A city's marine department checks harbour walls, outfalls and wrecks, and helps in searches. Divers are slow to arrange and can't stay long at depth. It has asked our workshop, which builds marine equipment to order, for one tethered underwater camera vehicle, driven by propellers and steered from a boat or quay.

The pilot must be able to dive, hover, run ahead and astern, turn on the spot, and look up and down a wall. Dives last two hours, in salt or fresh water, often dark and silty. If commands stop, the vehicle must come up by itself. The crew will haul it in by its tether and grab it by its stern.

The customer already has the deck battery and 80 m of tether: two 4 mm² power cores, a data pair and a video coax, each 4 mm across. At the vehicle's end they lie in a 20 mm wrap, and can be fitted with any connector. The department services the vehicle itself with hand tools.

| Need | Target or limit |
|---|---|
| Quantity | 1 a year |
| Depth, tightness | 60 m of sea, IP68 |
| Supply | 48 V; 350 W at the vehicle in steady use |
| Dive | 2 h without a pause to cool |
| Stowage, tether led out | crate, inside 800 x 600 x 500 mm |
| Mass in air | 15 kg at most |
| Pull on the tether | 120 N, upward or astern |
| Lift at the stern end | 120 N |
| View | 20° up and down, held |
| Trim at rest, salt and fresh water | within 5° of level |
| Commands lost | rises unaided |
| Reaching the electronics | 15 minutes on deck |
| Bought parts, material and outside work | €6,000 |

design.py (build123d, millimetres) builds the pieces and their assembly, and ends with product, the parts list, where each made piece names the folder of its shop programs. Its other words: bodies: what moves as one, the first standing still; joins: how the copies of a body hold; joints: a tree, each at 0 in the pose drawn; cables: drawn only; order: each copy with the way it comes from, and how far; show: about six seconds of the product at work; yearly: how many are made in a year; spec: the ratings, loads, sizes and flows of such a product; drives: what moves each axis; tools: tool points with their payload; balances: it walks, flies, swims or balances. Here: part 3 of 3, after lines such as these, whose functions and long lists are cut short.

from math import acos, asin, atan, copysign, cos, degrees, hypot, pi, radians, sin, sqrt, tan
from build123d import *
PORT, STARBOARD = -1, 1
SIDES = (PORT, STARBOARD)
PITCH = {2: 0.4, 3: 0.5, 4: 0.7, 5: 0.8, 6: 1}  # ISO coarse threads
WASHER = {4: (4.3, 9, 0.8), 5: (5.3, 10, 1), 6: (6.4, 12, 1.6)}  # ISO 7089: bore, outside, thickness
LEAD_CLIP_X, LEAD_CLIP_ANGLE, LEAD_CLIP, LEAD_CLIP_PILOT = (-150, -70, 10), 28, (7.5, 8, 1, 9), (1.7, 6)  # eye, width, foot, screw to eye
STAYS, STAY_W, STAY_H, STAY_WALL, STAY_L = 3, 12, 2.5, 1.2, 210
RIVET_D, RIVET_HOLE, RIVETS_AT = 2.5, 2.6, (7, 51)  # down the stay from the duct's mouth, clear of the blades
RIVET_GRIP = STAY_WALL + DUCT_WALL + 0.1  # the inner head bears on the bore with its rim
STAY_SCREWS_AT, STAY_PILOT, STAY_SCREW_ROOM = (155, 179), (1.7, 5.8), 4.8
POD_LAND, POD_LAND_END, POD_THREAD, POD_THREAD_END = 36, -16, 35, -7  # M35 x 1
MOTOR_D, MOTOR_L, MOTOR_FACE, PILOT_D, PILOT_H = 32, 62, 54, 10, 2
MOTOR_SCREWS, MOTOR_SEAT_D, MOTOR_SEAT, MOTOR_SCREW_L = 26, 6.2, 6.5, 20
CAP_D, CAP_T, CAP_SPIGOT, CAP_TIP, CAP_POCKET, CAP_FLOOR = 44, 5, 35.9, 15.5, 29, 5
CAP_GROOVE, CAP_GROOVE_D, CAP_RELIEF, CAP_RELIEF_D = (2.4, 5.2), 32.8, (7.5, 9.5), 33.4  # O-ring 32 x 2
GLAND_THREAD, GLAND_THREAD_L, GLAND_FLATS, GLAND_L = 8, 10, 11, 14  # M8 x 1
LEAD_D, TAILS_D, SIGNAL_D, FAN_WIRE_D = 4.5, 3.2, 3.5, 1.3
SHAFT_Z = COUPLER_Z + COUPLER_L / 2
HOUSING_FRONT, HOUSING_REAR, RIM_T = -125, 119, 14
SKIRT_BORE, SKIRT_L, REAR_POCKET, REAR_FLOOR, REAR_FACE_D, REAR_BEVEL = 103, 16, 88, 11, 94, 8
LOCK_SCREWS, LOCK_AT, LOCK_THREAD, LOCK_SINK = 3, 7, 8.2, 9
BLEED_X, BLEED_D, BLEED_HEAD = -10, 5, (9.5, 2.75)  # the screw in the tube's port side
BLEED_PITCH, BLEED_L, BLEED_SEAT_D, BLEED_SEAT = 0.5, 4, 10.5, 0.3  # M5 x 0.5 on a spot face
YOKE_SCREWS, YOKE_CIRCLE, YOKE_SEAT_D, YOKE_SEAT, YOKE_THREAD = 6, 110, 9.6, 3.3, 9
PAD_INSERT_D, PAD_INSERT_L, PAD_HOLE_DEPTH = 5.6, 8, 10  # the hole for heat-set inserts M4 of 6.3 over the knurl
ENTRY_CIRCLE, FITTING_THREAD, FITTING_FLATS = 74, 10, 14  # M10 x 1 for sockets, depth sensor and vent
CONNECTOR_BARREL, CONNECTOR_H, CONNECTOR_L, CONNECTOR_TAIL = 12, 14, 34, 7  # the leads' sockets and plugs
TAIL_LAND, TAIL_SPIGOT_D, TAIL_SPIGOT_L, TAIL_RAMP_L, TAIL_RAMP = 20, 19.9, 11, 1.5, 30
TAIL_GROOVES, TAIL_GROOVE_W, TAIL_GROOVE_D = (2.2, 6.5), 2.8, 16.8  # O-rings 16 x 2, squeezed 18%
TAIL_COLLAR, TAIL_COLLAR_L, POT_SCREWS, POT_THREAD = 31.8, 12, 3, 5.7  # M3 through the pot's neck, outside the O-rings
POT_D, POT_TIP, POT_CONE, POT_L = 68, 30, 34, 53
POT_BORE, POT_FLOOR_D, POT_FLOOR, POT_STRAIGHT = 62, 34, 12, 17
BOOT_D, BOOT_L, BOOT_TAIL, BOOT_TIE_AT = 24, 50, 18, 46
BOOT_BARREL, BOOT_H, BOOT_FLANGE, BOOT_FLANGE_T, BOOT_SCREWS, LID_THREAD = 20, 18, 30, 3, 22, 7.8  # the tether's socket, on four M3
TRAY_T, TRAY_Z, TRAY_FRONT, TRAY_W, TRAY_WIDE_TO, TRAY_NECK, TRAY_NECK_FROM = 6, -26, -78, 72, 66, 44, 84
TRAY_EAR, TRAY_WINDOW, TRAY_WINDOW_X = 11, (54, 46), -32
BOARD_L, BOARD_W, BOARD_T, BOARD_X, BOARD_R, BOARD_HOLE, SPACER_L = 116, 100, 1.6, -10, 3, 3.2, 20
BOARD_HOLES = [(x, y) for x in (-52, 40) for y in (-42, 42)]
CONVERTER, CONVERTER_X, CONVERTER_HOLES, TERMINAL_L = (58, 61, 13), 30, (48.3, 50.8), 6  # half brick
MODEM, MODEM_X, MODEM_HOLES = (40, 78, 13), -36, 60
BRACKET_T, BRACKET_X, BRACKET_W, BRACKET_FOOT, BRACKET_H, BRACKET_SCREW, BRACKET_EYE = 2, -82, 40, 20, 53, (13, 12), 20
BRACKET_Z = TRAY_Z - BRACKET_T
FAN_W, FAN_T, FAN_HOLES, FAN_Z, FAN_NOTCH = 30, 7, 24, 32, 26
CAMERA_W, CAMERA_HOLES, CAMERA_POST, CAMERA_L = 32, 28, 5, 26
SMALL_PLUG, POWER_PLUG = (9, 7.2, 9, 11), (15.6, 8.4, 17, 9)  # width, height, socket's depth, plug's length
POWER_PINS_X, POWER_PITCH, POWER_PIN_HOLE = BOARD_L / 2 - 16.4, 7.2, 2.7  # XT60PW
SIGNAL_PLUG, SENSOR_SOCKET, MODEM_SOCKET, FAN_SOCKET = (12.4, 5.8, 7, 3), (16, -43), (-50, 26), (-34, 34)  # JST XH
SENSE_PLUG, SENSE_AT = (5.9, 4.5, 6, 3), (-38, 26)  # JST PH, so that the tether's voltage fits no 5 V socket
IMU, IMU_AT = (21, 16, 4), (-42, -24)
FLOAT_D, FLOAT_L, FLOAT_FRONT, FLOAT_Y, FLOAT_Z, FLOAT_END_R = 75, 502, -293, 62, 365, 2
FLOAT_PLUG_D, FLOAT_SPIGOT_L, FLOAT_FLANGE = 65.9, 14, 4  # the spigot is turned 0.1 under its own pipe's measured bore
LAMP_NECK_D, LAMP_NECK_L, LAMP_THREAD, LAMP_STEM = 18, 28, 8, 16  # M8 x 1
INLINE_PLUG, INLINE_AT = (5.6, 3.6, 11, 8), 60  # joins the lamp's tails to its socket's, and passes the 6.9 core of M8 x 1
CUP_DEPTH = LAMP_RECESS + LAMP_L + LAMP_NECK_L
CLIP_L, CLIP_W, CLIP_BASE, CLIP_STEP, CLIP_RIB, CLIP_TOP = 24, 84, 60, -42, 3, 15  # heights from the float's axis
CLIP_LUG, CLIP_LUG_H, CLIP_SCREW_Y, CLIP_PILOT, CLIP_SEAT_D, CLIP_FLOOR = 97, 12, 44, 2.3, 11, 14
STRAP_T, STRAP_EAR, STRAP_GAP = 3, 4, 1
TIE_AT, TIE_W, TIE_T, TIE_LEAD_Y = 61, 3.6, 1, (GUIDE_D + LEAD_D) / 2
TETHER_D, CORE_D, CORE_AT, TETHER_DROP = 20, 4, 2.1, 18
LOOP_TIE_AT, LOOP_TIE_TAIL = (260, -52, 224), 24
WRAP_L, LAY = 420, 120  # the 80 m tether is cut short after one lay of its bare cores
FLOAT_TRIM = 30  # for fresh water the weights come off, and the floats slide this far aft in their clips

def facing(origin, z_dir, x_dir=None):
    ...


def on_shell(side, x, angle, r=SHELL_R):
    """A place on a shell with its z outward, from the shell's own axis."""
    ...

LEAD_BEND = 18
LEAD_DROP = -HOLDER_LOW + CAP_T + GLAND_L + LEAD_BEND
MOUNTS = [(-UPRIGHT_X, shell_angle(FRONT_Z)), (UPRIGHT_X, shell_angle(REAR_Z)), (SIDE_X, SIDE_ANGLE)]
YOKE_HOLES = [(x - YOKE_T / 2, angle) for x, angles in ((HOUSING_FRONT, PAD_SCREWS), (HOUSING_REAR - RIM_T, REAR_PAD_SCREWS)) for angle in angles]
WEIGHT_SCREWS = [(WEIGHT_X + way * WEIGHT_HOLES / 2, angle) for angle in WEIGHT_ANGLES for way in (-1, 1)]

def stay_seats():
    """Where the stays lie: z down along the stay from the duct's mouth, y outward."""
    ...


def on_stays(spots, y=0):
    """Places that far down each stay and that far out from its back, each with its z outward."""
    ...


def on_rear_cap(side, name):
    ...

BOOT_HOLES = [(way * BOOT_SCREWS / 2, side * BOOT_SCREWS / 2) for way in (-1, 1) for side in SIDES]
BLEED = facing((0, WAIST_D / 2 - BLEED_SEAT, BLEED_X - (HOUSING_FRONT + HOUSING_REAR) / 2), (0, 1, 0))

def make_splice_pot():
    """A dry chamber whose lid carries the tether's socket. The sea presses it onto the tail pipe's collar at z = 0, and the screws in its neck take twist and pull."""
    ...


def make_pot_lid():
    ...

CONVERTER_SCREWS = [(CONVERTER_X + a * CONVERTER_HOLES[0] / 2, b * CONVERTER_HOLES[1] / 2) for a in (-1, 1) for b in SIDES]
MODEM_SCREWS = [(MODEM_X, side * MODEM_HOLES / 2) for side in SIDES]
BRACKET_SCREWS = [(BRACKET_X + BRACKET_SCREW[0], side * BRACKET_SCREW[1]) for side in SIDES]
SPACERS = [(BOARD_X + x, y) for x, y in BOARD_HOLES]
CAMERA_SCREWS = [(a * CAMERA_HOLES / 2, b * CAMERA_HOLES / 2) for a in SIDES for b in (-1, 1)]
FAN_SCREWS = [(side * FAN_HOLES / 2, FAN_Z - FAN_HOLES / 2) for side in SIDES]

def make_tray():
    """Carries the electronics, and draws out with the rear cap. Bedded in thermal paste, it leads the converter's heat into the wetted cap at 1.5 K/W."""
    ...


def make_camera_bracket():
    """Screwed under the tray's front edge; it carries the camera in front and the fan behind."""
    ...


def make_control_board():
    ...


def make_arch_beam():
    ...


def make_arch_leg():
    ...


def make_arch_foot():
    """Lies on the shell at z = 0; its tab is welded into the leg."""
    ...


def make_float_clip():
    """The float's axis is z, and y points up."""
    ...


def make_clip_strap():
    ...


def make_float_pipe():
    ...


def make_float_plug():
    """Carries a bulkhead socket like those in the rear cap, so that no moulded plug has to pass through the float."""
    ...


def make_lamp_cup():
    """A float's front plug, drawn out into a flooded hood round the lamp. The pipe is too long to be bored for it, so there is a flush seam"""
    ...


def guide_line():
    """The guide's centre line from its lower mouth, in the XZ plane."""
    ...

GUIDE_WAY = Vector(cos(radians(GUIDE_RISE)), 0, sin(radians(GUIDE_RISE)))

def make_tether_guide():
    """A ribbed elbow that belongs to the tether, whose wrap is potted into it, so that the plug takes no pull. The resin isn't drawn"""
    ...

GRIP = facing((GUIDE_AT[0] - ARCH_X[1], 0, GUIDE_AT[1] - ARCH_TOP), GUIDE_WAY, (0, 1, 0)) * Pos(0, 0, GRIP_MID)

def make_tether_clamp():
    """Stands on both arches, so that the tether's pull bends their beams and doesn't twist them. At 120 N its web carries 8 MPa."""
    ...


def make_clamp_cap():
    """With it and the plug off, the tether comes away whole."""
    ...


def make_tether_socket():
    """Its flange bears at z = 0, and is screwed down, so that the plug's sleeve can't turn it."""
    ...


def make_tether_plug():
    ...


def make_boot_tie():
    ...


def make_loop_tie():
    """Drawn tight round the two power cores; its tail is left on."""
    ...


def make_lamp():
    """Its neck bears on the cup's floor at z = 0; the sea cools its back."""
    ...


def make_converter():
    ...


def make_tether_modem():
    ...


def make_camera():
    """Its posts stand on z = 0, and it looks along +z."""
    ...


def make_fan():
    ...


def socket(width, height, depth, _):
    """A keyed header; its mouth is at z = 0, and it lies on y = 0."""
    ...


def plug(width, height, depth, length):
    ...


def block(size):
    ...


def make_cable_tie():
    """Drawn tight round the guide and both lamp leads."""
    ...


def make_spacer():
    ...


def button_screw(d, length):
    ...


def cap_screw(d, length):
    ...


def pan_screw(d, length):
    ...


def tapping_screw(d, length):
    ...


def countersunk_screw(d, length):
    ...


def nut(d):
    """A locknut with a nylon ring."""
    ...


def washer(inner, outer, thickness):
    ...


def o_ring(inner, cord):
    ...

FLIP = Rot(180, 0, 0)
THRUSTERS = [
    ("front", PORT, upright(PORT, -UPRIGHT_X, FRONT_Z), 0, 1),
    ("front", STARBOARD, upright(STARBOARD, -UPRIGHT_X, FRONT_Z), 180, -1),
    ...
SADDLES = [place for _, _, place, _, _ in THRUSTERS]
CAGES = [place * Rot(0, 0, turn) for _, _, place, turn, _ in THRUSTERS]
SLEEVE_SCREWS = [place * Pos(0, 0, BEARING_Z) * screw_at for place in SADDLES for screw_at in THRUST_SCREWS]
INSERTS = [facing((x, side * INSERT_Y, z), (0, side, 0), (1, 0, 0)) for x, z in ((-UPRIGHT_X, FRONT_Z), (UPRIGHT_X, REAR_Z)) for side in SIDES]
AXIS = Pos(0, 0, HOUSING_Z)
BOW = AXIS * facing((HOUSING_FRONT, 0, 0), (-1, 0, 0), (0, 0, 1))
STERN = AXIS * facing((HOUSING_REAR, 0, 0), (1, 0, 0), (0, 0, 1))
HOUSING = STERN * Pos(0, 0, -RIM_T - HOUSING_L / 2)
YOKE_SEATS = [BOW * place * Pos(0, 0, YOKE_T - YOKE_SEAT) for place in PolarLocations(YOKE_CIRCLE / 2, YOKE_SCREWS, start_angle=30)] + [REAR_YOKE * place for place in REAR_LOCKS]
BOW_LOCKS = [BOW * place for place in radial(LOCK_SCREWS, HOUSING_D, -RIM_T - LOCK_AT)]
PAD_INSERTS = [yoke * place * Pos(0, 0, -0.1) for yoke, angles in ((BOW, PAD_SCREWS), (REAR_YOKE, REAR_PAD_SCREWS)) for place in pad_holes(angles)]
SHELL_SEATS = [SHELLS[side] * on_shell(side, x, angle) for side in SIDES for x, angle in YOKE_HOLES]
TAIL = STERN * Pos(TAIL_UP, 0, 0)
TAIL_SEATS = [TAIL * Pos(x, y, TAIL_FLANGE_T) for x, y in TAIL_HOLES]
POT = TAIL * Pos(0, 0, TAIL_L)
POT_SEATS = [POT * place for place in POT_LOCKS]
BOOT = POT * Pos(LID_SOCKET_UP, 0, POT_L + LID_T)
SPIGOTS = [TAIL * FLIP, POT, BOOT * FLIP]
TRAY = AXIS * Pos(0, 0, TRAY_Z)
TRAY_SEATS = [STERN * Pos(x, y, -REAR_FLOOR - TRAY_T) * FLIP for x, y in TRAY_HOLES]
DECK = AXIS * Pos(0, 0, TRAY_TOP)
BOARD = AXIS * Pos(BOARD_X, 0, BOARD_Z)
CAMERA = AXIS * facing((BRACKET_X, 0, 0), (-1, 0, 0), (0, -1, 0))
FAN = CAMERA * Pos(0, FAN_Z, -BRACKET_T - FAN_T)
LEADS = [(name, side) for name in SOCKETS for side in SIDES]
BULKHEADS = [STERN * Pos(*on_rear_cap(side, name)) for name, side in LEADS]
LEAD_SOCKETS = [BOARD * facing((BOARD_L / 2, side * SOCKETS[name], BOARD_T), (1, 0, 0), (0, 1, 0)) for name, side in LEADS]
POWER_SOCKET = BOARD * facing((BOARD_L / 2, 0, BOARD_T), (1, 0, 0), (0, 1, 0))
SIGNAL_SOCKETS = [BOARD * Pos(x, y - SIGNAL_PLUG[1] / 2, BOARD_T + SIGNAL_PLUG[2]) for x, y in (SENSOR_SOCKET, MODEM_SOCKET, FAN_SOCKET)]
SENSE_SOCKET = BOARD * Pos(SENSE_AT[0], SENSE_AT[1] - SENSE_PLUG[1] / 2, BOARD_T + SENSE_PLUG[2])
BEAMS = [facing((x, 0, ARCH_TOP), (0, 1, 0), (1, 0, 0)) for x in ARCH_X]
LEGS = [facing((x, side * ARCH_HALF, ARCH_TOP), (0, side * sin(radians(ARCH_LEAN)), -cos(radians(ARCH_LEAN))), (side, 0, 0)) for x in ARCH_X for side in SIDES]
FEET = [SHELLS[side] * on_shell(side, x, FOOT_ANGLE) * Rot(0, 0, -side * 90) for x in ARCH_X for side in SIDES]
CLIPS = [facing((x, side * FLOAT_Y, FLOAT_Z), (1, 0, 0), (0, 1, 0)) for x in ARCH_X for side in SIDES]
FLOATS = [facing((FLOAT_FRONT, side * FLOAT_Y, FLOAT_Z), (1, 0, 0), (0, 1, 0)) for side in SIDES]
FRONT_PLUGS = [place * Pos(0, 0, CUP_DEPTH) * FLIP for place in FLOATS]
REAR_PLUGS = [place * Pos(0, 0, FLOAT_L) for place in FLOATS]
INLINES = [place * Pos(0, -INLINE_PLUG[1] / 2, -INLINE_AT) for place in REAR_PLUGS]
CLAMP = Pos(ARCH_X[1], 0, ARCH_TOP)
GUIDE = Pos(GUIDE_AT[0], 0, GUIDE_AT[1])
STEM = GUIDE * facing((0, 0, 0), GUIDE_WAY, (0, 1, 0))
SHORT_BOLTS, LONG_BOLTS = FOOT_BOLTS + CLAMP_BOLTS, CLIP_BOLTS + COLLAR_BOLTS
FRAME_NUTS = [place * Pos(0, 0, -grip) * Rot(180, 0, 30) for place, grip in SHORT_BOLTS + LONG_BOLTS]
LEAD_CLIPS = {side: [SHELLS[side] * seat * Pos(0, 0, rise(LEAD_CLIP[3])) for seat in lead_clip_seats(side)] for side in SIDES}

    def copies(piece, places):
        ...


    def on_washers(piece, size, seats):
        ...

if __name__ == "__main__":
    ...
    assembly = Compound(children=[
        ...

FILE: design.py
        *copies(o_ring(16, 2), [place * Pos(0, 0, at + TAIL_GROOVE_W / 2) for place in SPIGOTS for at in TAIL_GROOVES]),  # Tail O-ring
        *copies(washer(*WASHER[4]), TAIL_SEATS),  # Tail washer
        *on_washers(cap_screw(4, 12), 4, TAIL_SEATS),  # Tail screw
        POT * make_splice_pot(),  # Splice pot-1
        *copies(countersunk_screw(3, 10), POT_SEATS),  # Pot screw
        POT * Pos(0, 0, POT_L) * make_pot_lid(),  # Pot lid-1
        BOOT * make_tether_socket(),  # Tether socket-1
        *copies(cap_screw(3, 10), [BOOT * Pos(x, y, BOOT_FLANGE_T) for x, y in BOOT_HOLES]),  # Socket screw
        BOOT * make_tether_plug(),  # Tether plug-1
        BOOT * Pos(0, 0, BOOT_TIE_AT) * make_boot_tie(),  # Boot tie-1
        facing(LOOP_TIE_AT, (1, 0, 0), (0, PORT, 0)) * make_loop_tie(),  # Loop tie-1
        TRAY * make_tray(),  # Tray-1
        *copies(washer(*WASHER[4]), TRAY_SEATS),  # Tray washer
        *on_washers(cap_screw(4, 12), 4, TRAY_SEATS),  # Tray screw
        DECK * Pos(CONVERTER_X, 0, 0) * make_converter(),  # Converter-1
        DECK * Pos(MODEM_X, 0, 0) * make_tether_modem(),  # Tether modem-1
        *copies(pan_screw(3, 12), [TRAY * Pos(x, y, 0) * FLIP for x, y in CONVERTER_SCREWS + MODEM_SCREWS]),  # Module screw
        AXIS * Pos(BRACKET_X, 0, BRACKET_Z) * make_camera_bracket(),  # Camera bracket-1
        *copies(pan_screw(3, 8), [AXIS * Pos(x, y, BRACKET_Z) * FLIP for x, y in BRACKET_SCREWS]),  # Bracket screw
        FAN * make_fan(),  # Fan-1
        *copies(pan_screw(3, 16), [CAMERA * Pos(x, y, -BRACKET_T - FAN_T) * FLIP for x, y in FAN_SCREWS]),  # Fan screw
        *copies(nut(3), [CAMERA * Pos(x, y, 0) for x, y in FAN_SCREWS]),  # Fan nut
        CAMERA * make_camera(),  # Camera-1
        *copies(cap_screw(2, 6), [CAMERA * Pos(x, y, -BRACKET_T) * FLIP for x, y in CAMERA_SCREWS]),  # Camera screw
        *copies(make_spacer(), [DECK * Pos(x, y, 0) for x, y in SPACERS]),  # Spacer
        BOARD * make_control_board(),  # Control board-1
        *copies(pan_screw(3, 6), [BOARD * Pos(x, y, BOARD_T) for x, y in BOARD_HOLES]),  # Board screw
        *copies(socket(*SMALL_PLUG), LEAD_SOCKETS),  # Lead socket
        *copies(plug(*SMALL_PLUG), LEAD_SOCKETS),  # Lead plug
        POWER_SOCKET * socket(*POWER_PLUG),  # Power socket-1
        POWER_SOCKET * plug(*POWER_PLUG),  # Power plug-1
        *copies(socket(*SIGNAL_PLUG), SIGNAL_SOCKETS),  # Signal socket
        *copies(plug(*SIGNAL_PLUG), SIGNAL_SOCKETS),  # Signal plug
        SENSE_SOCKET * socket(*SENSE_PLUG),  # Sense socket-1
        SENSE_SOCKET * plug(*SENSE_PLUG),  # Sense plug-1
        BOARD * Pos(*IMU_AT, BOARD_T) * block(IMU),  # Inertial module-1
        DECK * Pos(TRAY_WINDOW_X, 0, 0) * FLIP * block((50, 36, 10)),  # Desiccant-1
        *copies(make_arch_beam(), BEAMS),  # Arch beam
        *copies(make_arch_leg(), LEGS),  # Arch leg
        *copies(make_arch_foot(), FEET),  # Arch foot
        *copies(make_float_clip(), CLIPS),  # Float clip
        *copies(make_clip_strap(), CLIPS),  # Clip strap
        *copies(tapping_screw(2.9, 13), [place * facing((way * CLIP_SCREW_Y, CLIP_TOP + STRAP_GAP + STRAP_EAR, 0), (0, 1, 0)) for place in CLIPS for way in (-1, 1)]),  # Strap screw
        *copies(button_screw(5, 20), [place for place, _ in SHORT_BOLTS]),  # Short bolt

        *copies(button_screw(5, 25), [place for place, _ in LONG_BOLTS]),  # Long bolt
        *copies(nut(5), FRAME_NUTS),  # Frame nut
        *copies(washer(*WASHER[5]), [place * FLIP for place in FRAME_NUTS[:len(FEET)]]),  # Foot washer
        *copies(make_float_pipe(), [place * Pos(0, 0, CUP_DEPTH + FLOAT_FLANGE) for place in FLOATS]),  # Float pipe
        *copies(make_lamp_cup(), FRONT_PLUGS),  # Lamp cup
        *copies(make_float_plug(), REAR_PLUGS),  # Float plug
        *copies(make_lamp(), FRONT_PLUGS),  # Lamp
        *copies(socket(*INLINE_PLUG), INLINES),  # Inline socket
        *copies(plug(*INLINE_PLUG), INLINES),  # Inline plug
        CLAMP * make_tether_clamp(),  # Tether clamp-1
        GUIDE * make_tether_guide(),  # Tether guide-1
        CLAMP * GRIP * make_clamp_cap(),  # Clamp cap-1
        STEM * Pos(0, 0, TIE_AT) * make_cable_tie(),  # Cable tie-1
    ])


# Wiring


def cable(d, finish, through):
    return {"d": d, "finish": finish, "through": [["frame", [round(v, 2) for v in spot], [round(v, 3) for v in way]] for spot, way in through]}


def run(d, finish, *corners, lead_in=(), widest=4):
    """A cable along those corners, each rounded as widely as its straights allow, up to that many diameters."""
    spots = [Vector(c) for c in corners]
    ways = [(b - a).normalized() for a, b in zip(spots, spots[1:])]
    halves = [0, *(tan(radians(a.get_angle(b)) / 2) for a, b in zip(ways, ways[1:])), 0]
    fits = [(b - a).length / max(p + q, 1e-6) for a, b, p, q in zip(spots, spots[1:], halves, halves[1:])]
    through = [*lead_in, (spots[0], ways[0])]
    for k in range(1, len(spots) - 1):
        r = min(widest * d, 0.98 * fits[k - 1], 0.98 * fits[k])
        before, after = ways[k - 1], ways[k]
        middle = spots[k] + (after - before).normalized() * r * (hypot(1, halves[k]) - 1)
        through += [(spots[k] - before * r * halves[k], before), (middle, (before + after).normalized()), (spots[k] + after * r * halves[k], after)]
    return cable(d, finish, [*through, (spots[-1], ways[-1])])


def at(place, x=0, y=0, z=0):
    return (place * Pos(x, y, z)).position


def to_plug(name, side, reach):
    """A lead's way from astern into its plug."""
    place = BULKHEADS[LEADS.index((name, side))]
    return [at(place, z=reach), at(place, z=CONNECTOR_L)]


def socket_tails(name, side, bulkhead, plug_at):
    """From a bulkhead socket to its plug on the board; they come out with the rear cap."""
    height, length = SMALL_PLUG[1] / 2, SMALL_PLUG[3]
    past_tray = [on_deck(TRAY_NECK_FROM, side * 26)] if name == "rear" else []
    return run(TAILS_D, "grey plastic", at(bulkhead, z=-REAR_FLOOR), at(bulkhead, z=-REAR_FLOOR - 11), *past_tray, at(plug_at, 0, height, length + 8), at(plug_at, 0, height, length))


def motor_lead(name, side, saddle):
    start = at(saddle, z=MOTOR_FACE - MOTOR_L - 4)
    turn = at(saddle, z=-LEAD_DROP)
    eye = at(LEAD_CLIPS[side][0], 0, LEAD_CLIP[3], LEAD_CLIP[0] / 2)
    way = {
        "front": [turn, (turn.X, side * 154, turn.Z), (-170, eye.Y, eye.Z), (28, eye.Y, eye.Z), (76, side * 90, 184), (178, side * 78, 190)],
        "rear": [turn, (turn.X, side * 150, turn.Z + 4), (228, side * 90, 90), (222, side * 40, 165)],
        "side": [turn + Vector(8, 0, 0), (190, side * 135, 220), (186, side * 70, 216)],
    }[name]
    return run(LEAD_D, "black rubber", start, *way, *to_plug(name, side, 62))


def lamp_tails(front, rear, inline):
    """In a float: from the lamp to the in-line plug, with slack enough to draw it 50 out astern, and on to the bulkhead socket."""
    _, height, depth, length = INLINE_PLUG
    slack = [at(rear, x, 0, z) for x, z in ((0, -300), (24, -240), (24, -120), (0, -120), (0, -190), (-24, -190), (-24, -120), (0, -90))]
    return [run(TAILS_D, "grey plastic", at(front, z=-LAMP_STEM), *slack, at(inline, 0, height / 2, -depth)),
            run(TAILS_D, "grey plastic", at(inline, 0, height / 2, length), at(rear, z=-REAR_FLOOR))]


def lamp_lead(side, rear):
    """A jumper with a plug at each end: from the float's stern forward to the tie on the guide, and aft along the housing. Its loop has the slack for the float's trim."""
    behind, y = at(rear, z=CONNECTOR_L + LEAD_BEND + FLOAT_TRIM / 2), side * TIE_LEAD_Y
    way = [behind, (behind.X, y, FLOAT_Z), at(STEM, y, -45, TIE_AT + 21), at(STEM, y, 0, TIE_AT + 21), at(STEM, y, 0, TIE_AT - 16), at(STEM, y, -36, TIE_AT - 18),
           (112, side * 24, 274), (176, side * 25, 268)]
    return run(LEAD_D, "black rubber", at(rear, z=CONNECTOR_L), *way, *to_plug("lamp", side, 57))


GUIDE_LINE = GUIDE * guide_line()
ASTERN = Vector(cos(radians(TETHER_DROP)), 0, -sin(radians(TETHER_DROP)))
WRAP = [(GUIDE_LINE @ t, GUIDE_LINE % t) for t in (0.3, 0.45, 0.6, 0.75, 0.9, 1)] + [(GUIDE_LINE @ 1 + ASTERN * WRAP_L * part, ASTERN) for part in (0.2, 1)]


def tether_core(finish, across, up, sag):
    """One of the four cores: twisted astern, then through wrap, guide and loop into the plug."""
    across, up = across * CORE_AT, up * CORE_AT
    beside = lambda way: Vector(0, across, 0) - way.cross(Vector(0, 1, 0)) * up
    turned = [beside(ASTERN).rotate(Axis((0, 0, 0), ASTERN), 90 * k) for k in range(5)]
    twisted = [(WRAP[-1][0] + ASTERN * LAY * k / 4 + turned[k], (ASTERN + ASTERN.cross(turned[k]) * 2 * pi / LAY).normalized()) for k in range(1, 5)]
    outboard = [(spot + beside(way), way) for spot, way in WRAP] + twisted
    mouth = GUIDE.position + beside(GUIDE_WAY)
    dip = [Vector(LOOP_TIE_AT) + Vector(way * 30, across, 0) for way in (-1, 1)] if up < 0 else [(280, across - 52, 229 + sag)]
    loop = [(100, across - 38, 287 + up), (192, across - 50, 245 + sag / 2), *dip, (375 - sag, across - 42, 240 + sag), (396 - sag, across, at(BOOT).Z + up)]
    return run(CORE_D, finish, mouth + GUIDE_WAY * 10, mouth - GUIDE_WAY * (22 + across - up), *loop, at(BOOT, up, -across, BOOT_L),
               lead_in=[(spot, -way) for spot, way in reversed(outboard)], widest=30)


def tether_tail(finish, across, up, end):
    """From the tether's socket through pot and tail pipe to its terminal."""
    across, up = across * CORE_AT, up * CORE_AT
    return run(CORE_D, finish, at(BOOT, up, -across, -TAIL_SPIGOT_L), at(BOOT, up, -across, -TAIL_SPIGOT_L - 9), at(POT, up, -across, POT_FLOOR + 2), at(TAIL, up, -across, -RIM_T - 14), *end)


def on_deck(x, y, z=6.5):
    return at(DECK, x, y, z)


TERMINALS_X = CONVERTER_X + CONVERTER[0] / 2 + TERMINAL_L
MODEM_FRONT, MODEM_REAR = (MODEM_X + way * MODEM[0] / 2 for way in (-1, 1))
SENSOR = STERN * Pos(*on_rear_cap(PORT, "sensor"))
SIGNAL_TOPS = [at(place, 0, SIGNAL_PLUG[1] / 2, SIGNAL_PLUG[3]) for place in SIGNAL_SOCKETS]
SENSE_TOP = at(SENSE_SOCKET, 0, SENSE_PLUG[1] / 2, SENSE_PLUG[3])
CORES = [("white plastic", -1, -1, -4), ("yellow plastic", 1, -1, -10), ("blue plastic", -1, 1, 12), ("light blue plastic", 1, 1, 2)]  # finish, across, up, sag

# Rails, at full thrust and with all six motors at their current limit
#   48 V, 8 A and 14.3 A: surface battery, 20 A fuse and latching stop switch (left out) -> white and yellow tether cores, 4 mm2 -> tether plug, 25 A -> converter.
#     The 80 m of tether with fuse, switch and plugs are 0.82 ohm, and leave 41 V and 36 V. The stop switch opens this rail, and so cuts all drives and lamps.
#     A battery that is down to 42 V leaves 34 V at full thrust, and the converter works from 18 V. Under 30 V the board's optocoupler U10 lowers the drivers'
#     current limit within a millisecond, so that the tether stays over 28 V and under 18 A; at 42 V each motor still gets 2.8 A.
#   24 V, 12.7 A and 19.9 A of the converter's 21 A: converter -> red and black wires, 2.5 mm2 -> power plug J1, 30 A -> four fused branches:
#     F1 and F3, 15 A, for the three port and the three starboard drivers, 9.6 A at most each; F2, 1 A, for the lamps; F4, 1 A, for the regulator.
#   5 V, 1 A: regulator U7 -> controller A1, humidity sensor U8, current monitor U9, inertial module, depth sensor, modem, camera and fan.
# Loads
#   Motors, 2 A each at full thrust, limited to 3.2 A by their drivers: U1 to U6 -> plugs J2 to J7 -> bulkhead socket and plug, 8 A -> one lead 2 x 0.75 mm2 each.
#     A driver loses 1.1 W at 2 A. All sleep until the controller arms them; it reads each one's current through U9, and stops a fouled propeller.
#   Lamps, 0.25 A each, switched by Q1: F2 -> plugs J8 and J9 -> bulkhead socket -> jumper -> bulkhead socket in the float's stern -> in-line plug, 3 A -> the lamp's tails.
#   Tether voltage: two-core cable from the converter's input terminals -> J14 -> U10, which also warns the controller.
#   Depth sensor: four-core I2C cable -> J10. Modem: four-core serial cable -> J11; data pair and video coax are the two blue cores.
#   The I2C bus is pulled up to 5 V by R17 and R18; the inertial module's 3.3 V lines join it through the level shifters Q2 and Q3.
#   Camera: power and video in one cable from the modem. Fan, 0.12 A: red and black wires -> J13. There are no brakes or encoders.
# The leads are water-blocked along their cores, and every conductor enters the housing through a moulded-in contact, so that no nick or flooded pod can flood it.
cables = [
    *[motor_lead(name, side, saddle) for name, side, saddle, _, _ in THRUSTERS],
    *[lamp_lead(*each) for each in zip(SIDES, REAR_PLUGS)],
    *[tails for each in zip(FRONT_PLUGS, REAR_PLUGS, INLINES) for tails in lamp_tails(*each)],
    *[socket_tails(*lead, *ends) for lead, *ends in zip(LEADS, BULKHEADS, LEAD_SOCKETS)],
    cable(TETHER_D, "black rubber", WRAP),
    *[tether_core(finish, across, up, sag) for finish, across, up, sag in CORES],
    *[tether_tail(finish, across, up, [on_deck(TERMINALS_X + 26, across * 7), on_deck(TERMINALS_X, across * 7)]) for finish, across, up, _ in CORES[:2]],
    *[tether_tail(finish, across, up, [on_deck(TERMINALS_X + 4, across * 35), on_deck(MODEM_REAR, across * 35)]) for finish, across, up, _ in CORES[2:]],
    *[run(3, finish, on_deck(TERMINALS_X, side * 19), on_deck(TERMINALS_X + 12, side * 19), at(POWER_SOCKET, side * POWER_PITCH / 2, 4.5, POWER_PLUG[3] + 18), at(POWER_SOCKET, side * POWER_PITCH / 2, 4.5, POWER_PLUG[3]))
      for side, finish in zip(SIDES, ("red plastic", "black plastic"))],
    run(SIGNAL_D, "grey plastic", at(SENSOR, z=-REAR_FLOOR), at(SENSOR, z=-RIM_T - 12), on_deck(80, -44, -6), on_deck(72, -47, 14), on_deck(76, -42, 38), on_deck(45, -34, 48), SIGNAL_TOPS[0] + Vector(0, 3, 14), SIGNAL_TOPS[0]),
    run(SIGNAL_D, "grey plastic", on_deck(TERMINALS_X, 0), on_deck(TERMINALS_X + 15, 0), on_deck(TERMINALS_X + 15, 0, 52), on_deck(40, 0, 52), SENSE_TOP + Vector(0, -3, 15), SENSE_TOP),
    run(SIGNAL_D, "grey plastic", SIGNAL_TOPS[1], SIGNAL_TOPS[1] + Vector(0, 0, 12), on_deck(-84, 26, 44), on_deck(-84, 26), on_deck(MODEM_FRONT, 26)),
    run(SIGNAL_D, "grey plastic", at(CAMERA, 0, 4, CAMERA_POST), at(CAMERA, 0, 4, -6), on_deck(MODEM_FRONT - 8, 0), on_deck(MODEM_FRONT, 0)),
    *[run(FAN_WIRE_D, finish, at(FAN, -FAN_W / 2, way, FAN_T / 2), at(FAN, -FAN_W / 2 - 14, way, FAN_T / 2), SIGNAL_TOPS[2] + Vector(way * 3.75, 0, 20 + way), SIGNAL_TOPS[2] + Vector(way * 3.75, 0, 0))
      for way, finish in ((-1, "red plastic"), (1, "black plastic"))],
]


# The product


def named(piece, *numbers):
    return [f"{piece}-{n}" for n in numbers]


def every(piece, count):
    return named(piece, *range(1, count + 1))


def share(piece, k, each):
    """The copies of a piece that belong to the k-th of several like units."""
    return named(piece, *range(each * (k - 1) + 1, each * k + 1))


def put(copies, way, travel):
    return {"put": [copies] if isinstance(copies, str) else copies, "from": [round(v, 4) for v in Vector(way)], "travel": travel}


def way_of(place, x=0, y=0, z=1):
    return at(place, x, y, z) - place.position


def one_by_one(copies, places, travel):
    """Each copy comes in along the z axis of its place."""
    return [put(copy, way_of(place), travel) for copy, place in zip(copies, places)]


def thread(male, d, pitch, start, end):
    return {"male": male, "d": d, "pitch": pitch, "from": list(start), "to": list(end)}


def upright_thread(male, d, pitch, z0, z1, x=0, y=0):
    return thread(male, d, pitch, (x, y, z0), (x, y, z1))


def made(name, material, finish, **more):
    return name, {"folder": name.lower().replace(" ", "_"), "material": material, "finish": finish, **more}


def standard(name, size, finish="stainless steel"):
    return name, {"bought": size, "material": STAINLESS, "finish": finish}


def unit(name, what, finish, grams, **more):
    return name, {"bought": what, "finish": finish, "grams": grams, **more}


def rubber(name, size):
    return name, {"bought": size, "material": "rubber NBR", "finish": "black rubber"}


ALLOY, SHEET_ALLOY, STAINLESS, ACETAL = "aluminium 6061-T6", "aluminium 5052-H32", "stainless steel 316", "acetal (POM)"
WHITE, BLACK, GREY, ANODISED, YELLOW = "white plastic", "black plastic", "#7f93a0 plastic", "#4d5a66 anodised aluminium", "#c9961c plastic"
MOTOR = "brushed DC motor 32 x 62, 24 V 72 W, 0.055 N m/A, 0.1 N m at 3300 rpm, ball bearings with 0.3 of end play, polished 316 shaft"
LEAD_PLUG, POWER, SIGNAL = "Phoenix MC 1,5 two-way header and plug, 8 A", "XT60PW two-way header and plug, 30 A", "JST XH four-way header and plug"
INLINE, SENSE = "keyed in-line two-way socket and plug 5.6 x 3.6 with crimp contacts, 3 A", "JST PH two-way header and plug, 100 V"
CAP_THREAD = [upright_thread(True, FITTING_THREAD, 1, 0, -REAR_FLOOR)]
NUMBERS = range(1, len(THRUSTERS) + 1)
AXES = [f"{name} {'port' if side == PORT else 'starboard'}" for name, side, *_ in THRUSTERS]
PROPELLERS = [f"{'Right' if hand > 0 else 'Left'} propeller-{(k + 1) // 2}" for k, (*_, hand) in zip(NUMBERS, THRUSTERS)]
COLLAR_NAMES = [f"{name.capitalize()} collar-{1 + (side == STARBOARD)}" for name, side, *_ in THRUSTERS]
UP, DOWN, FORE, AFT = (0, 0, 1), (0, 0, -1), (-1, 0, 0), (1, 0, 0)

pieces = dict([
    made("Port shell", "PP", GREY), made("Starboard shell", "PP", GREY),
    made("Front tube", ALLOY, "aluminium"), made("Rear tube", ALLOY, "aluminium"), made("Tube insert", ACETAL, WHITE),
    made("Front seat", "PA12", GREY), made("Rear seat", "PA12", GREY),
    made("Front collar", "PA12", WHITE), made("Rear collar", "PA12", WHITE), made("Side collar", "PA12", WHITE),
    made("Trim weight", STAINLESS, "#56656e paint"),
    made("Saddle base", "PA12", BLACK), made("Saddle cap", "PA12", BLACK), made("Pod holder", "PA12", WHITE),
    made("Stay", "aluminium 6063-T6", "#d5de9a anodised aluminium"), made("Duct", "PVC", WHITE),
    made("Pod", ACETAL, YELLOW, threads=[upright_thread(False, POD_THREAD, 1, POD_LAND_END, POD_THREAD_END)]),
    made("Pod cap", ACETAL, BLACK, threads=[upright_thread(True, POD_THREAD, 1, CAP_RELIEF[1], CAP_TIP)]),
    made("Thrust sleeve", STAINLESS, "stainless steel"), made("Coupler", STAINLESS, "stainless steel"), made("Propeller shaft", STAINLESS, "stainless steel"),
    made("Right propeller", "PA12", WHITE), made("Left propeller", "PA12", WHITE),
    made("Housing tube", ALLOY, ANODISED), made("Port flange", ALLOY, ANODISED), made("Rear cap", ALLOY, ANODISED),
    made("Window", "acrylic", "clear"), made("Yoke", "PP", GREY), made("Rear yoke", "PP", GREY),
    made("Tail pipe", ALLOY, "#7f93a0 anodised aluminium"), made("Splice pot", "PVC", WHITE), made("Pot lid", "PVC", WHITE),
    made("Tray", "aluminium 1050-H14", "aluminium"), made("Camera bracket", SHEET_ALLOY, "aluminium"), made("Control board", "FR4", "green"),
    made("Arch beam", ALLOY, "aluminium"), made("Arch leg", ALLOY, "aluminium"), made("Arch foot", SHEET_ALLOY, "aluminium"),
    made("Float clip", "PA12", WHITE), made("Clip strap", "PA12", WHITE),
    made("Float pipe", "PVC", WHITE), made("Float plug", "PVC", WHITE), made("Lamp cup", "PVC", WHITE),
    made("Tether clamp", "PA12", BLACK), made("Clamp cap", "PA12", BLACK), made("Tether guide", "PA12", WHITE),
    unit("Motor case", MOTOR, "steel", 170, threads=[upright_thread(False, 3, PITCH[3], 0, -5, way * MOTOR_SCREWS / 2) for way in (-1, 1)]),
    unit("Motor rotor", MOTOR, "stainless steel", 70),
    standard("Bearing outer ring", "BEARING 686"), standard("Bearing inner ring", "BEARING 686"),
    unit("Shaft seal", "rotary pressure seal 4 x 16 x 7, spring-loaded PTFE lip, NBR-covered 316 case, 15 bar at 2 m/s", "black rubber", 2, material="rubber NBR"),
    rubber("Pod O-ring", "ORING 32x2"), rubber("Housing O-ring", "ORING 108x3"), rubber("Window O-ring", "ORING 87x3"), rubber("Tail O-ring", "ORING 16x2"),
    unit("Circlip", "circlip DIN 472 16 x 1, stainless", "stainless steel", 0.6, material="stainless spring steel 301", flexible=True),
    unit("Seat ring", "snap ring for bores SB 13 x 1, stainless", "stainless steel", 0.4, material="stainless spring steel 301", flexible=True),
    unit("Sleeve ring", "snap ring for shafts SW 6 x 0.7, stainless", "stainless steel", 0.1, material="stainless spring steel 301", flexible=True),
    unit("Gland", "compression cable gland M8 x 1 with O-ring, for 3 to 5 mm cable, IP68 10 bar", "black paint", 5, threads=[upright_thread(True, GLAND_THREAD, 1, 0, -GLAND_THREAD_L)]),
    unit("Motor screw", "sealing screw M3 x 20, stainless, with O-ring under its head", "stainless steel", 1.6, threads=[upright_thread(True, 3, PITCH[3], 0, -MOTOR_SCREW_L)]),
    unit("Bleed screw", "sealing screw M5 x 0.5 x 4, stainless, with locking patch and O-ring under its head", "stainless steel", 1.7, threads=[upright_thread(True, BLEED_D, BLEED_PITCH, 0, -BLEED_L)]),
    unit("Vent plug", "vacuum test vent and plug M10 x 1 with O-ring", "black paint", 9, threads=CAP_THREAD),
    unit("Depth sensor", "pressure sensor MS5837-30BA, 5 V I2C, in an M10 x 1 body with O-ring", "red paint", 8, threads=CAP_THREAD),
    unit("Bulkhead socket", "subsea bulkhead socket M10 x 1 with O-ring and tails, two keyed contacts, 8 A, 30 bar open-faced", "black paint", 8,
         threads=[*CAP_THREAD, upright_thread(True, CONNECTOR_BARREL, 1, 5, CONNECTOR_H)]),
    unit("Cable plug", "subsea plug with locking sleeve, two keyed contacts, 8 A, 30 bar, moulded on a water-blocked PUR lead", BLACK, 6, threads=[upright_thread(False, CONNECTOR_BARREL, 1, 6, CONNECTOR_H)]),
    unit("Tether socket", "subsea flange socket with a 20 mm bore-seal spigot and tails, two 25 A and four signal contacts, keyed, 30 bar open-faced", BLACK, 28,
         threads=[upright_thread(True, BOOT_BARREL, 1, BOOT_FLANGE_T, BOOT_H)]),
    unit("Tether plug", "subsea plug with locking sleeve and moulded boot, two 25 A and four signal contacts, keyed, 30 bar", BLACK, 26, threads=[upright_thread(False, BOOT_BARREL, 1, 6, BOOT_H)]),
    unit("Lamp", "sealed underwater LED lamp 66 x 24, aluminium, 24 V 6 W, 5000 K, 100 m, on a neck with M8 x 1 stem, O-ring and tails", "#56656e paint", 140,
         threads=[upright_thread(True, LAMP_THREAD, 1, 0, -LAMP_STEM)]),
    unit("Converter", "half-brick DC/DC converter with 4:1 input, 48 V (18 to 75) to 24 V 500 W, 92%, isolated, with input capacitor and screw terminals", BLACK, 105,
         threads=[upright_thread(False, 3, PITCH[3], 0, 7, x - CONVERTER_X, y) for x, y in CONVERTER_SCREWS]),
    unit("Tether modem", "RS-485 and video line driver module, 5 V 1 W", "blue plastic", 35, threads=[upright_thread(False, 3, PITCH[3], 0, 7, x - MODEM_X, y) for x, y in MODEM_SCREWS]),
    unit("Camera", "board camera 32 x 32, 1080p, M12 lens, 5 V 1.5 W", BLACK, 18, threads=[upright_thread(False, 2, PITCH[2], 0, CAMERA_POST, x, y) for x, y in CAMERA_SCREWS]),
    unit("Fan", "axial fan 30 x 30 x 7, 5 V 0.6 W", BLACK, 6),
    unit("Inertial module", "inertial sensor module GY-521, 5 V, on its pin header", "blue plastic", 3),
    unit("Desiccant", "self-adhesive silica gel pad 50 x 36", WHITE, 12),
    unit("Lead socket", LEAD_PLUG, "green plastic", 1), unit("Lead plug", LEAD_PLUG, "green plastic", 2),
    unit("Power socket", POWER, "yellow plastic", 4), unit("Power plug", POWER, "yellow plastic", 4),
    unit("Signal socket", SIGNAL, WHITE, 0.5), unit("Signal plug", SIGNAL, WHITE, 0.5), unit("Sense socket", SENSE, WHITE, 0.2), unit("Sense plug", SENSE, WHITE, 0.2),
    unit("Inline socket", INLINE, "red plastic", 0.4), unit("Inline plug", INLINE, "red plastic", 0.4),
    unit("Spacer", "hexagon spacer M3 x 20, male and female", "brass", 4, threads=[upright_thread(True, 3, PITCH[3], 0, -6), upright_thread(False, 3, PITCH[3], SPACER_L, SPACER_L - 8)]),
    unit("Lead clip", "nylon P-clip for 4.5 mm cable", BLACK, 0.5, material="PA6"), standard("Clip screw", "TAPPING 2.2x6.5"),
    unit("Cable tie", "nylon cable tie 3.6 x 140", BLACK, 0.5, material="PA6", flexible=True), unit("Boot tie", "nylon cable tie 3.6 x 100", WHITE, 0.3, material="PA6", flexible=True),
    unit("Loop tie", "nylon cable tie 3.6 x 60", WHITE, 0.2, material="PA6", flexible=True),
    unit("Yoke insert", "heat-set insert M4 x 8, stainless, 6.3 over the knurl, for a 5.6 hole", "stainless steel", 1, material=STAINLESS, threads=[upright_thread(False, 4, PITCH[4], 0, -PAD_INSERT_L)]),
    ("Duct rivet", {"bought": f"RIVET {RIVET_D}x{RIVET_GRIP:.1f}", "material": "aluminium 1050-H14", "finish": "#d5de9a anodised aluminium"}), standard("Stay screw", "TAPPING 2.2x6.5"),
    unit("Tube pin", "grooved pin ISO 8740 4 x 32, stainless", "stainless steel", 3.2, material=STAINLESS),
    # Machine screws that have no locknut carry a nylon locking patch. The M6 screws bear on plastic, and get 1.5 N m at most
    standard("Drive pin", "ISO2338 1.5x8"), standard("Set screw", "ISO4026 M3x4"), standard("Sleeve screw", "ISO4026 M2x2.5"),
    standard("Tail screw", "ISO4762 M4x12"), standard("Tail washer", "ISO7089 M4"), standard("Pot screw", "ISO10642 M3x10"), standard("Socket screw", "ISO4762 M3x10"),
    standard("Weight screw", "ISO7380 M5x16", "blackened steel"), standard("Short bolt", "ISO7380 M5x20"), standard("Long bolt", "ISO7380 M5x25"), standard("Frame nut", "ISO7040 M5"), standard("Foot washer", "ISO7089 M5"),
    standard("Mount screw", "ISO7380 M6x60"), standard("Mount washer", "ISO7089 M6"), standard("Side screw", "ISO7380 M6x55"), standard("Side nut", "ISO7040 M6"),
    standard("Saddle screw", "ISO7045 M6x30"), standard("Saddle washer", "ISO7089 M6"), standard("Saddle nut", "ISO7040 M6"), standard("Propeller nut", "ISO10511 M4"),
    standard("Lock screw", "ISO10642 M4x10"), standard("Yoke screw", "ISO7380 M4x20"), standard("Yoke washer", "ISO7089 M4"), standard("Strap screw", "TAPPING 2.9x13"),
    standard("Shell screw", "ISO7380 M4x16"), standard("Shell washer", "ISO7089 M4"),
    standard("Tray screw", "ISO4762 M4x12"), standard("Tray washer", "ISO7089 M4"), standard("Module screw", "ISO7045 M3x12"), standard("Bracket screw", "ISO7045 M3x8"),
    standard("Board screw", "ISO7045 M3x6"), standard("Camera screw", "ISO4762 M2x6"), standard("Fan screw", "ISO7045 M3x16"), standard("Fan nut", "ISO10511 M3"),
])


def rotor(k):
    singles = ("Motor rotor", "Thrust sleeve", "Bearing inner ring", "Sleeve ring", "Coupler", "Propeller shaft", "Drive pin", "Propeller nut")
    return [*[f"{piece}-{k}" for piece in singles], *share("Sleeve screw", k, 2), *share("Set screw", k, 2), PROPELLERS[k - 1]]


def thruster_joins(k):
    return [
        [f"Bearing outer ring-{k}", f"Pod-{k}", "press"], [f"Shaft seal-{k}", f"Pod-{k}", "press"],  # the seal's oversize rubber skin is drawn at its seat's size
        [f"Seat ring-{k}", f"Pod-{k}", "snap"], [f"Sleeve ring-{k}", f"Thrust sleeve-{k}", "snap"], [f"Circlip-{k}", f"Pod-{k}", "snap"],
    ]


def cage_steps(k):
    """The stays slide in under the holder's band; the duct is riveted between them."""
    placed = lambda places: [CAGES[k - 1] * place for place in places]
    return {"group": f"cage {k}", "steps": [
        {"put": [f"Pod holder-{k}"]}, *one_by_one(share("Stay", k, STAYS), [seat * FLIP for seat in placed(stay_seats())], 95),
        *one_by_one(share("Stay screw", k, 2 * STAYS), placed(on_stays(STAY_SCREWS_AT)), 15),
        put(f"Duct-{k}", way_of(SADDLES[k - 1]), 70), *one_by_one(share("Duct rivet", k, 2 * STAYS), placed(on_stays(RIVETS_AT)), 12),
    ]}


def thruster_steps(k):
    """The thrust sleeve is set on a feeler from the motor's pilot, to its own pod's measure, with the armature in the middle of its end play.
    The seal goes on after the motor, back first, over a thin fitting sleeve that covers the shaft's flat."""
    saddle = SADDLES[k - 1]
    up, side = way_of(saddle), way_of(saddle, 1, 0, 0)
    return {"group": f"thruster {k}", "steps": [
        {"put": [f"Pod-{k}"]},
        put([f"Bearing outer ring-{k}", f"Bearing inner ring-{k}"], up, 20), put(f"Seat ring-{k}", up, 20),
        {"group": f"motor {k}", "steps": [
            {"put": [f"Motor case-{k}", f"Motor rotor-{k}"]}, put(f"Thrust sleeve-{k}", up, 35), *one_by_one(share("Sleeve screw", k, 2), SLEEVE_SCREWS[2 * k - 2:], 8)]},
        put(f"@motor {k}", -up, 120), put(share("Motor screw", k, 2), up, 35), put(f"Sleeve ring-{k}", up, 25),
        put(f"Shaft seal-{k}", up, 25), put(f"Circlip-{k}", up, 20),
        put(f"Coupler-{k}", up, 15), put(f"Propeller shaft-{k}", up, 15), put(share("Set screw", k, 2), side, 10),
        put(f"Drive pin-{k}", side, 12), put(PROPELLERS[k - 1], up, 30), put(f"Propeller nut-{k}", up, 15),
        cage_steps(k), put(f"@cage {k}", -up, 190),
        {"group": f"pod cap {k}", "steps": [{"put": [f"Pod cap-{k}"]}, put(f"Pod O-ring-{k}", up, 20), put(f"Gland-{k}", -up, 22)]}, put(f"@pod cap {k}", -up, 45),
    ]}


def mounting_steps(k):
    """Collar and saddle base go on the shell; the finished thruster is clamped in."""
    name, side, saddle, *_ = THRUSTERS[k - 1]
    out, across, washers = way_of(saddle, 0, -1, 0), way_of(saddle, 1, 0, 0), share("Saddle washer", k, 4)
    return [
        put(COLLAR_NAMES[k - 1], way_of(on_shell(side, *MOUNTS[(k - 1) // 2])), 20),
        {"group": f"saddle {k}", "steps": [{"put": [f"Saddle base-{k}"]}, put(washers[:2], -across, 18), put(washers[2:], across, 18), put(share("Saddle nut", k, 4), -out, 15)]},
        put(f"@saddle {k}", out, 20), put(f"Mount washer-{k}", out, 45),
        *([put(f"Side screw-{k - 4}", out, 110), put(f"Mount washer-{k + 2}", -out, 15), put(f"Side nut-{k - 4}", -out, 12)] if name == "side" else [put(f"Mount screw-{k}", out, 110)]),
        thruster_steps(k), put(f"@thruster {k}", out, 90), put(f"Saddle cap-{k}", out, 50), put(share("Saddle screw", k, 4), out, 45),
    ]


def end_steps(k, end):
    """An end piece gets its O-rings."""
    return [put(ring_, way_of(end, z=-1), 35) for ring_ in share("Housing O-ring", k, 2)]


def yoke_steps(k, name, way):
    inserts = one_by_one(share("Yoke insert", k, len(YOKE_HOLES)), PAD_INSERTS[(k - 1) * len(YOKE_HOLES):], 15)
    return [{"group": name, "steps": [{"put": [f"{name}-1"]}, *inserts]}, put(f"@{name}", way, 30)]


def rear_lock_steps():
    return [step for piece in ("Yoke washer", "Yoke screw") for step in one_by_one(every(piece, len(YOKE_SEATS))[YOKE_SCREWS:], YOKE_SEATS[YOKE_SCREWS:], 25)]


def cross_tube_steps(k, name):
    ends = INSERTS[2 * k - 2:]
    return {"group": f"{name} tube", "steps": [
        {"put": [f"{name} tube-1"]}, *one_by_one(share("Tube insert", k, 2), ends, 70), put(share("Tube pin", k, 2), AFT, 40), *one_by_one(every(f"{name} seat", 2), ends, 30)]}


def shell_steps(k, side):
    name = "Port shell" if side == PORT else "Starboard shell"
    screws = [on_shell(side, x, angle) for x, angle in WEIGHT_SCREWS]
    return [
        {"group": name, "steps": [
            {"put": [f"{name}-1"]}, *one_by_one(share("Trim weight", k, 2), [place * FLIP for place in screws[::2]], 20), *one_by_one(share("Weight screw", k, len(screws)), screws, 25)]},
        put(f"@{name}", (0, side, 0), 80),
        *[step for piece in ("Shell washer", "Shell screw") for step in one_by_one(share(piece, k, len(YOKE_HOLES)), SHELL_SEATS[(k - 1) * len(YOKE_HOLES):], 25)],
    ]


def arch_steps(k):
    """An arch is welded, and goes under the tether clamp; its float clips come after."""
    clips, bolts = share("Float clip", k, 2), range(3 + 2 * k, 5 + 2 * k)
    welding = [{"put": [f"Arch beam-{k}"]}, *one_by_one(share("Arch leg", k, 2), LEGS[2 * k - 2:], 30), *one_by_one(share("Arch foot", k, 2), LEGS[2 * k - 2:], 40)]
    return [{"group": f"arch {k}", "steps": welding}, put(f"@arch {k}", DOWN, 30), put(named("Short bolt", *bolts), UP, 24), put(named("Frame nut", *bolts), DOWN, 20),
            put(clips[0], (0, PORT, 0), 60), put(clips[1], (0, STARBOARD, 0), 60), put(share("Long bolt", k, 2), UP, 90), put(named("Frame nut", 7 + 2 * k, 8 + 2 * k), DOWN, 20)]


def float_steps(k):
    """The lamp's tails are drawn through the cemented float on a rod, and the lamp is screwed home. They are plugged to the socket's tails astern, and pushed back in before it."""
    steps = [{"put": [f"Float pipe-{k}"]}, put(f"Lamp cup-{k}", FORE, 20), put(f"Float plug-{k}", AFT, 20), put(f"Lamp-{k}", FORE, 80),
             put([f"Inline socket-{k}", f"Inline plug-{k}"], AFT, 80), put(f"Bulkhead socket-{len(LEADS) + k}", AFT, 25)]
    return [{"group": f"float {k}", "steps": steps}, put(f"@float {k}", UP, 70)]


def spigot_steps(k):
    """A spigot of the tail gets its O-rings."""
    return one_by_one(share("Tail O-ring", k, 2), [SPIGOTS[k - 1]] * 2, 15)


electronics = {"group": "electronics", "steps": [
    {"put": ["Rear cap-1"]}, *end_steps(2, STERN),
    *[put(name, AFT, 35) for name in (*every("Bulkhead socket", len(LEADS)), "Depth sensor-1", "Vent plug-1")],
    {"group": "tail", "steps": [{"put": ["Tail pipe-1"]}, *spigot_steps(1), *spigot_steps(2)]}, put("@tail", AFT, 40),
    *[{"put": [f"{piece}-{n}"], "path": [[30, 0, 0], [0, copysign(60, seat.position.Y), 0]]} for piece in ("Tail washer", "Tail screw") for n, seat in enumerate(TAIL_SEATS, 1)],
    put("Splice pot-1", AFT, 30), *one_by_one(every("Pot screw", POT_SCREWS), POT_SEATS, 15), put("Pot lid-1", AFT, 15),
    {"group": "tether socket", "steps": [{"put": ["Tether socket-1"]}, *spigot_steps(3)]}, put("@tether socket", AFT, 20), put(every("Socket screw", len(BOOT_HOLES)), AFT, 30),
    put("Tray-1", FORE, 45), put(every("Tray washer", 2), FORE, 45), put(every("Tray screw", 2), FORE, 45),
    put(["Converter-1", "Tether modem-1"], UP, 25), put(every("Module screw", 6), DOWN, 15), put("Desiccant-1", DOWN, 15), put(every("Spacer", 4), UP, 25),
    {"group": "camera", "steps": [{"put": ["Camera bracket-1"]}, put("Camera-1", FORE, 20), put(every("Camera screw", 4), AFT, 12),
                                  put("Fan-1", AFT, 20), put(every("Fan screw", 2), AFT, 30), put(every("Fan nut", 2), FORE, 30)]},
    put("@camera", FORE, 30), put(every("Bracket screw", 2), DOWN, 15),
    {"group": "board", "steps": [
        {"put": ["Control board-1"]}, *[put([f"Lead socket-{n}", f"Lead plug-{n}"], UP, 15) for n in range(1, len(LEADS) + 1)], put(["Power socket-1", "Power plug-1"], UP, 15),
        *[put([f"Signal socket-{n}", f"Signal plug-{n}"], UP, 15) for n in range(1, len(SIGNAL_SOCKETS) + 1)], put(["Sense socket-1", "Sense plug-1"], UP, 15), put("Inertial module-1", UP, 15)]},
    put("@board", UP, 70), put(every("Board screw", 4), UP, 20)]}
BEHIND_GUIDE = way_of(STEM, 0, -1, 0)

# The electronics are wired on the bench, and go into the finished vehicle last, as they do after service
order = [
    {"put": ["Housing tube-1"]}, put("Bleed screw-1", way_of(HOUSING * BLEED), 10),
    {"group": "port", "steps": [{"put": ["Port flange-1"]}, *end_steps(1, BOW)]}, put("@port", FORE, 40), *one_by_one(every("Lock screw", LOCK_SCREWS), BOW_LOCKS, 15),
    put("Window O-ring-1", FORE, 25), put("Window-1", FORE, 25),
    *yoke_steps(1, "Yoke", FORE), put(every("Yoke washer", YOKE_SCREWS), FORE, 15), put(every("Yoke screw", YOKE_SCREWS), FORE, 30), *yoke_steps(2, "Rear yoke", AFT),
    *shell_steps(1, PORT), *shell_steps(2, STARBOARD),
    cross_tube_steps(1, "Front"), put("@Front tube", FORE, 60), cross_tube_steps(2, "Rear"), put("@Rear tube", AFT, 60),
    {"group": "bridge", "steps": [{"put": ["Tether clamp-1"]}, put(named("Frame nut", 13, 14), -BEHIND_GUIDE, 12), *arch_steps(1), *arch_steps(2)]}, put("@bridge", UP, 140),
    *one_by_one(every("Short bolt", len(FEET)), FEET, 25), *[step for piece in ("Foot washer", "Frame nut") for step in one_by_one(every(piece, len(FEET)), [foot * FLIP for foot in FEET], 15)],
    put("Tether guide-1", BEHIND_GUIDE, 30), put("Clamp cap-1", BEHIND_GUIDE, 20), put(named("Long bolt", 5, 6), BEHIND_GUIDE, 30),
    *[step for k in NUMBERS for step in mounting_steps(k)],
    *[step for piece in ("Lead clip", "Clip screw") for step in one_by_one(every(piece, 2 * len(LEAD_CLIP_X)), LEAD_CLIPS[PORT] + LEAD_CLIPS[STARBOARD], 15)],
    *float_steps(1), *float_steps(2), put(every("Clip strap", 4), UP, 30), put(every("Strap screw", 8), UP, 40),
    electronics, put("@electronics", AFT, 230), *rear_lock_steps(),
    put(every("Cable plug", len(BULKHEADS + REAR_PLUGS)), AFT, 20), put("Tether plug-1", AFT, 25),
    *[{"put": [f"{tie}-1"], "in_place": "tied"} for tie in ("Cable tie", "Boot tie", "Loop tie")],
]


def turns(*counts):
    return {axis: 360 * count * hand for axis, count, (*_, hand) in zip(AXES, counts, THRUSTERS)}


product = {
    "name": "Six-thruster inspection ROV, 60 m",
    "yearly": 1,
    "pieces": pieces,
    "bodies": {"frame": ["Housing tube-1"], **{f"{axis} rotor": rotor(k) for k, axis in zip(NUMBERS, AXES)}},
    "joins": [
        *[join for k in NUMBERS for join in thruster_joins(k)],
        *[[f"Tube pin-{k}", "Front tube-1" if k < 3 else "Rear tube-1", "press"] for k in range(1, 5)],  # by three raised grooves, which aren't drawn
        *[[f"Arch leg-{k}", piece, "weld"] for k in range(1, 5) for piece in (f"Arch beam-{(k + 1) // 2}", f"Arch foot-{k}")],  # TIG
        *[[f"{piece}-{k}", f"Float pipe-{k}", "glue"] for piece in ("Lamp cup", "Float plug") for k in (1, 2)], ["Pot lid-1", "Splice pot-1", "glue"],  # solvent cement
        ["Cable tie-1", "Tether guide-1", "tie"], ["Boot tie-1", "Tether plug-1", "tie"],
        *[[insert, yoke, "press"] for k, yoke in ((1, "Yoke-1"), (2, "Rear yoke-1")) for insert in share("Yoke insert", k, len(YOKE_HOLES))],  # knurled, and melted in with a hot tip
        *[[f"Float pipe-{2 - k % 2}", f"Clip strap-{k}", "clamp"] for k in range(1, 5)],
        ["Tether guide-1", "Tether clamp-1", "clamp"],
        *[[name, "Control board-1", "solder"] for name in (*every("Lead socket", len(LEADS)), "Power socket-1", *every("Signal socket", len(SIGNAL_SOCKETS)), "Sense socket-1", "Inertial module-1")],
        ["Desiccant-1", "Tether modem-1", "glue"],
    ],
    "joints": [{"name": axis, "type": "hinge", "on": "frame", "moves": f"{axis} rotor", "at": list(at(place, z=SHAFT_Z)), "axis": list(way_of(place))} for axis, place in zip(AXES, SADDLES)],
    "drives": [{"joint": axis, "by": [f"Motor case-{k}", f"Motor rotor-{k}"], "rated": 0.1, "peak": 0.17, "speed": 3300 * 6, "brake": False} for k, axis in zip(NUMBERS, AXES)],
    "tools": [{"on": "Camera-1", "at": list(at(CAMERA, z=CAMERA_L)), "payload_kg": 0}],
    "balances": True,
    "cables": cables,
    "order": order,
    "show": [
        {"light": True, "seconds": 0.5},
        {"move": turns(-3, -3, -3, -3, 0, 0), "seconds": 1.5, "steady": True},  # dive
        {"move": turns(-4, -4, -4, -4, 3, 3), "seconds": 1.5, "steady": True},  # run ahead, holding depth
        {"move": turns(-5, -5, -5, -5, 5, 1), "seconds": 1.2, "steady": True},  # turn on the spot
        {"move": turns(-2, -2, -2, -2, 5, 1), "seconds": 1.5, "steady": True},  # surface
    ],
    "spec": {
        "grams": 10000,
        "volts": 48,
        "watts": 350,
        "ip": 68,
        "loads": [
            *[{"on": "Tether guide-1", "newtons": 120, "way": list(way), "at": list(GUIDE_LINE @ 0.82)} for way in (UP, AFT)],  # lifted from the water, and hauled, by its tether
            {"on": "Splice pot-1", "newtons": 120, "way": list(UP), "at": list(at(POT, -POT_D / 2, 0, POT_L - POT_STRAIGHT / 2))},  # picked up by its tail
        ],
    },
}
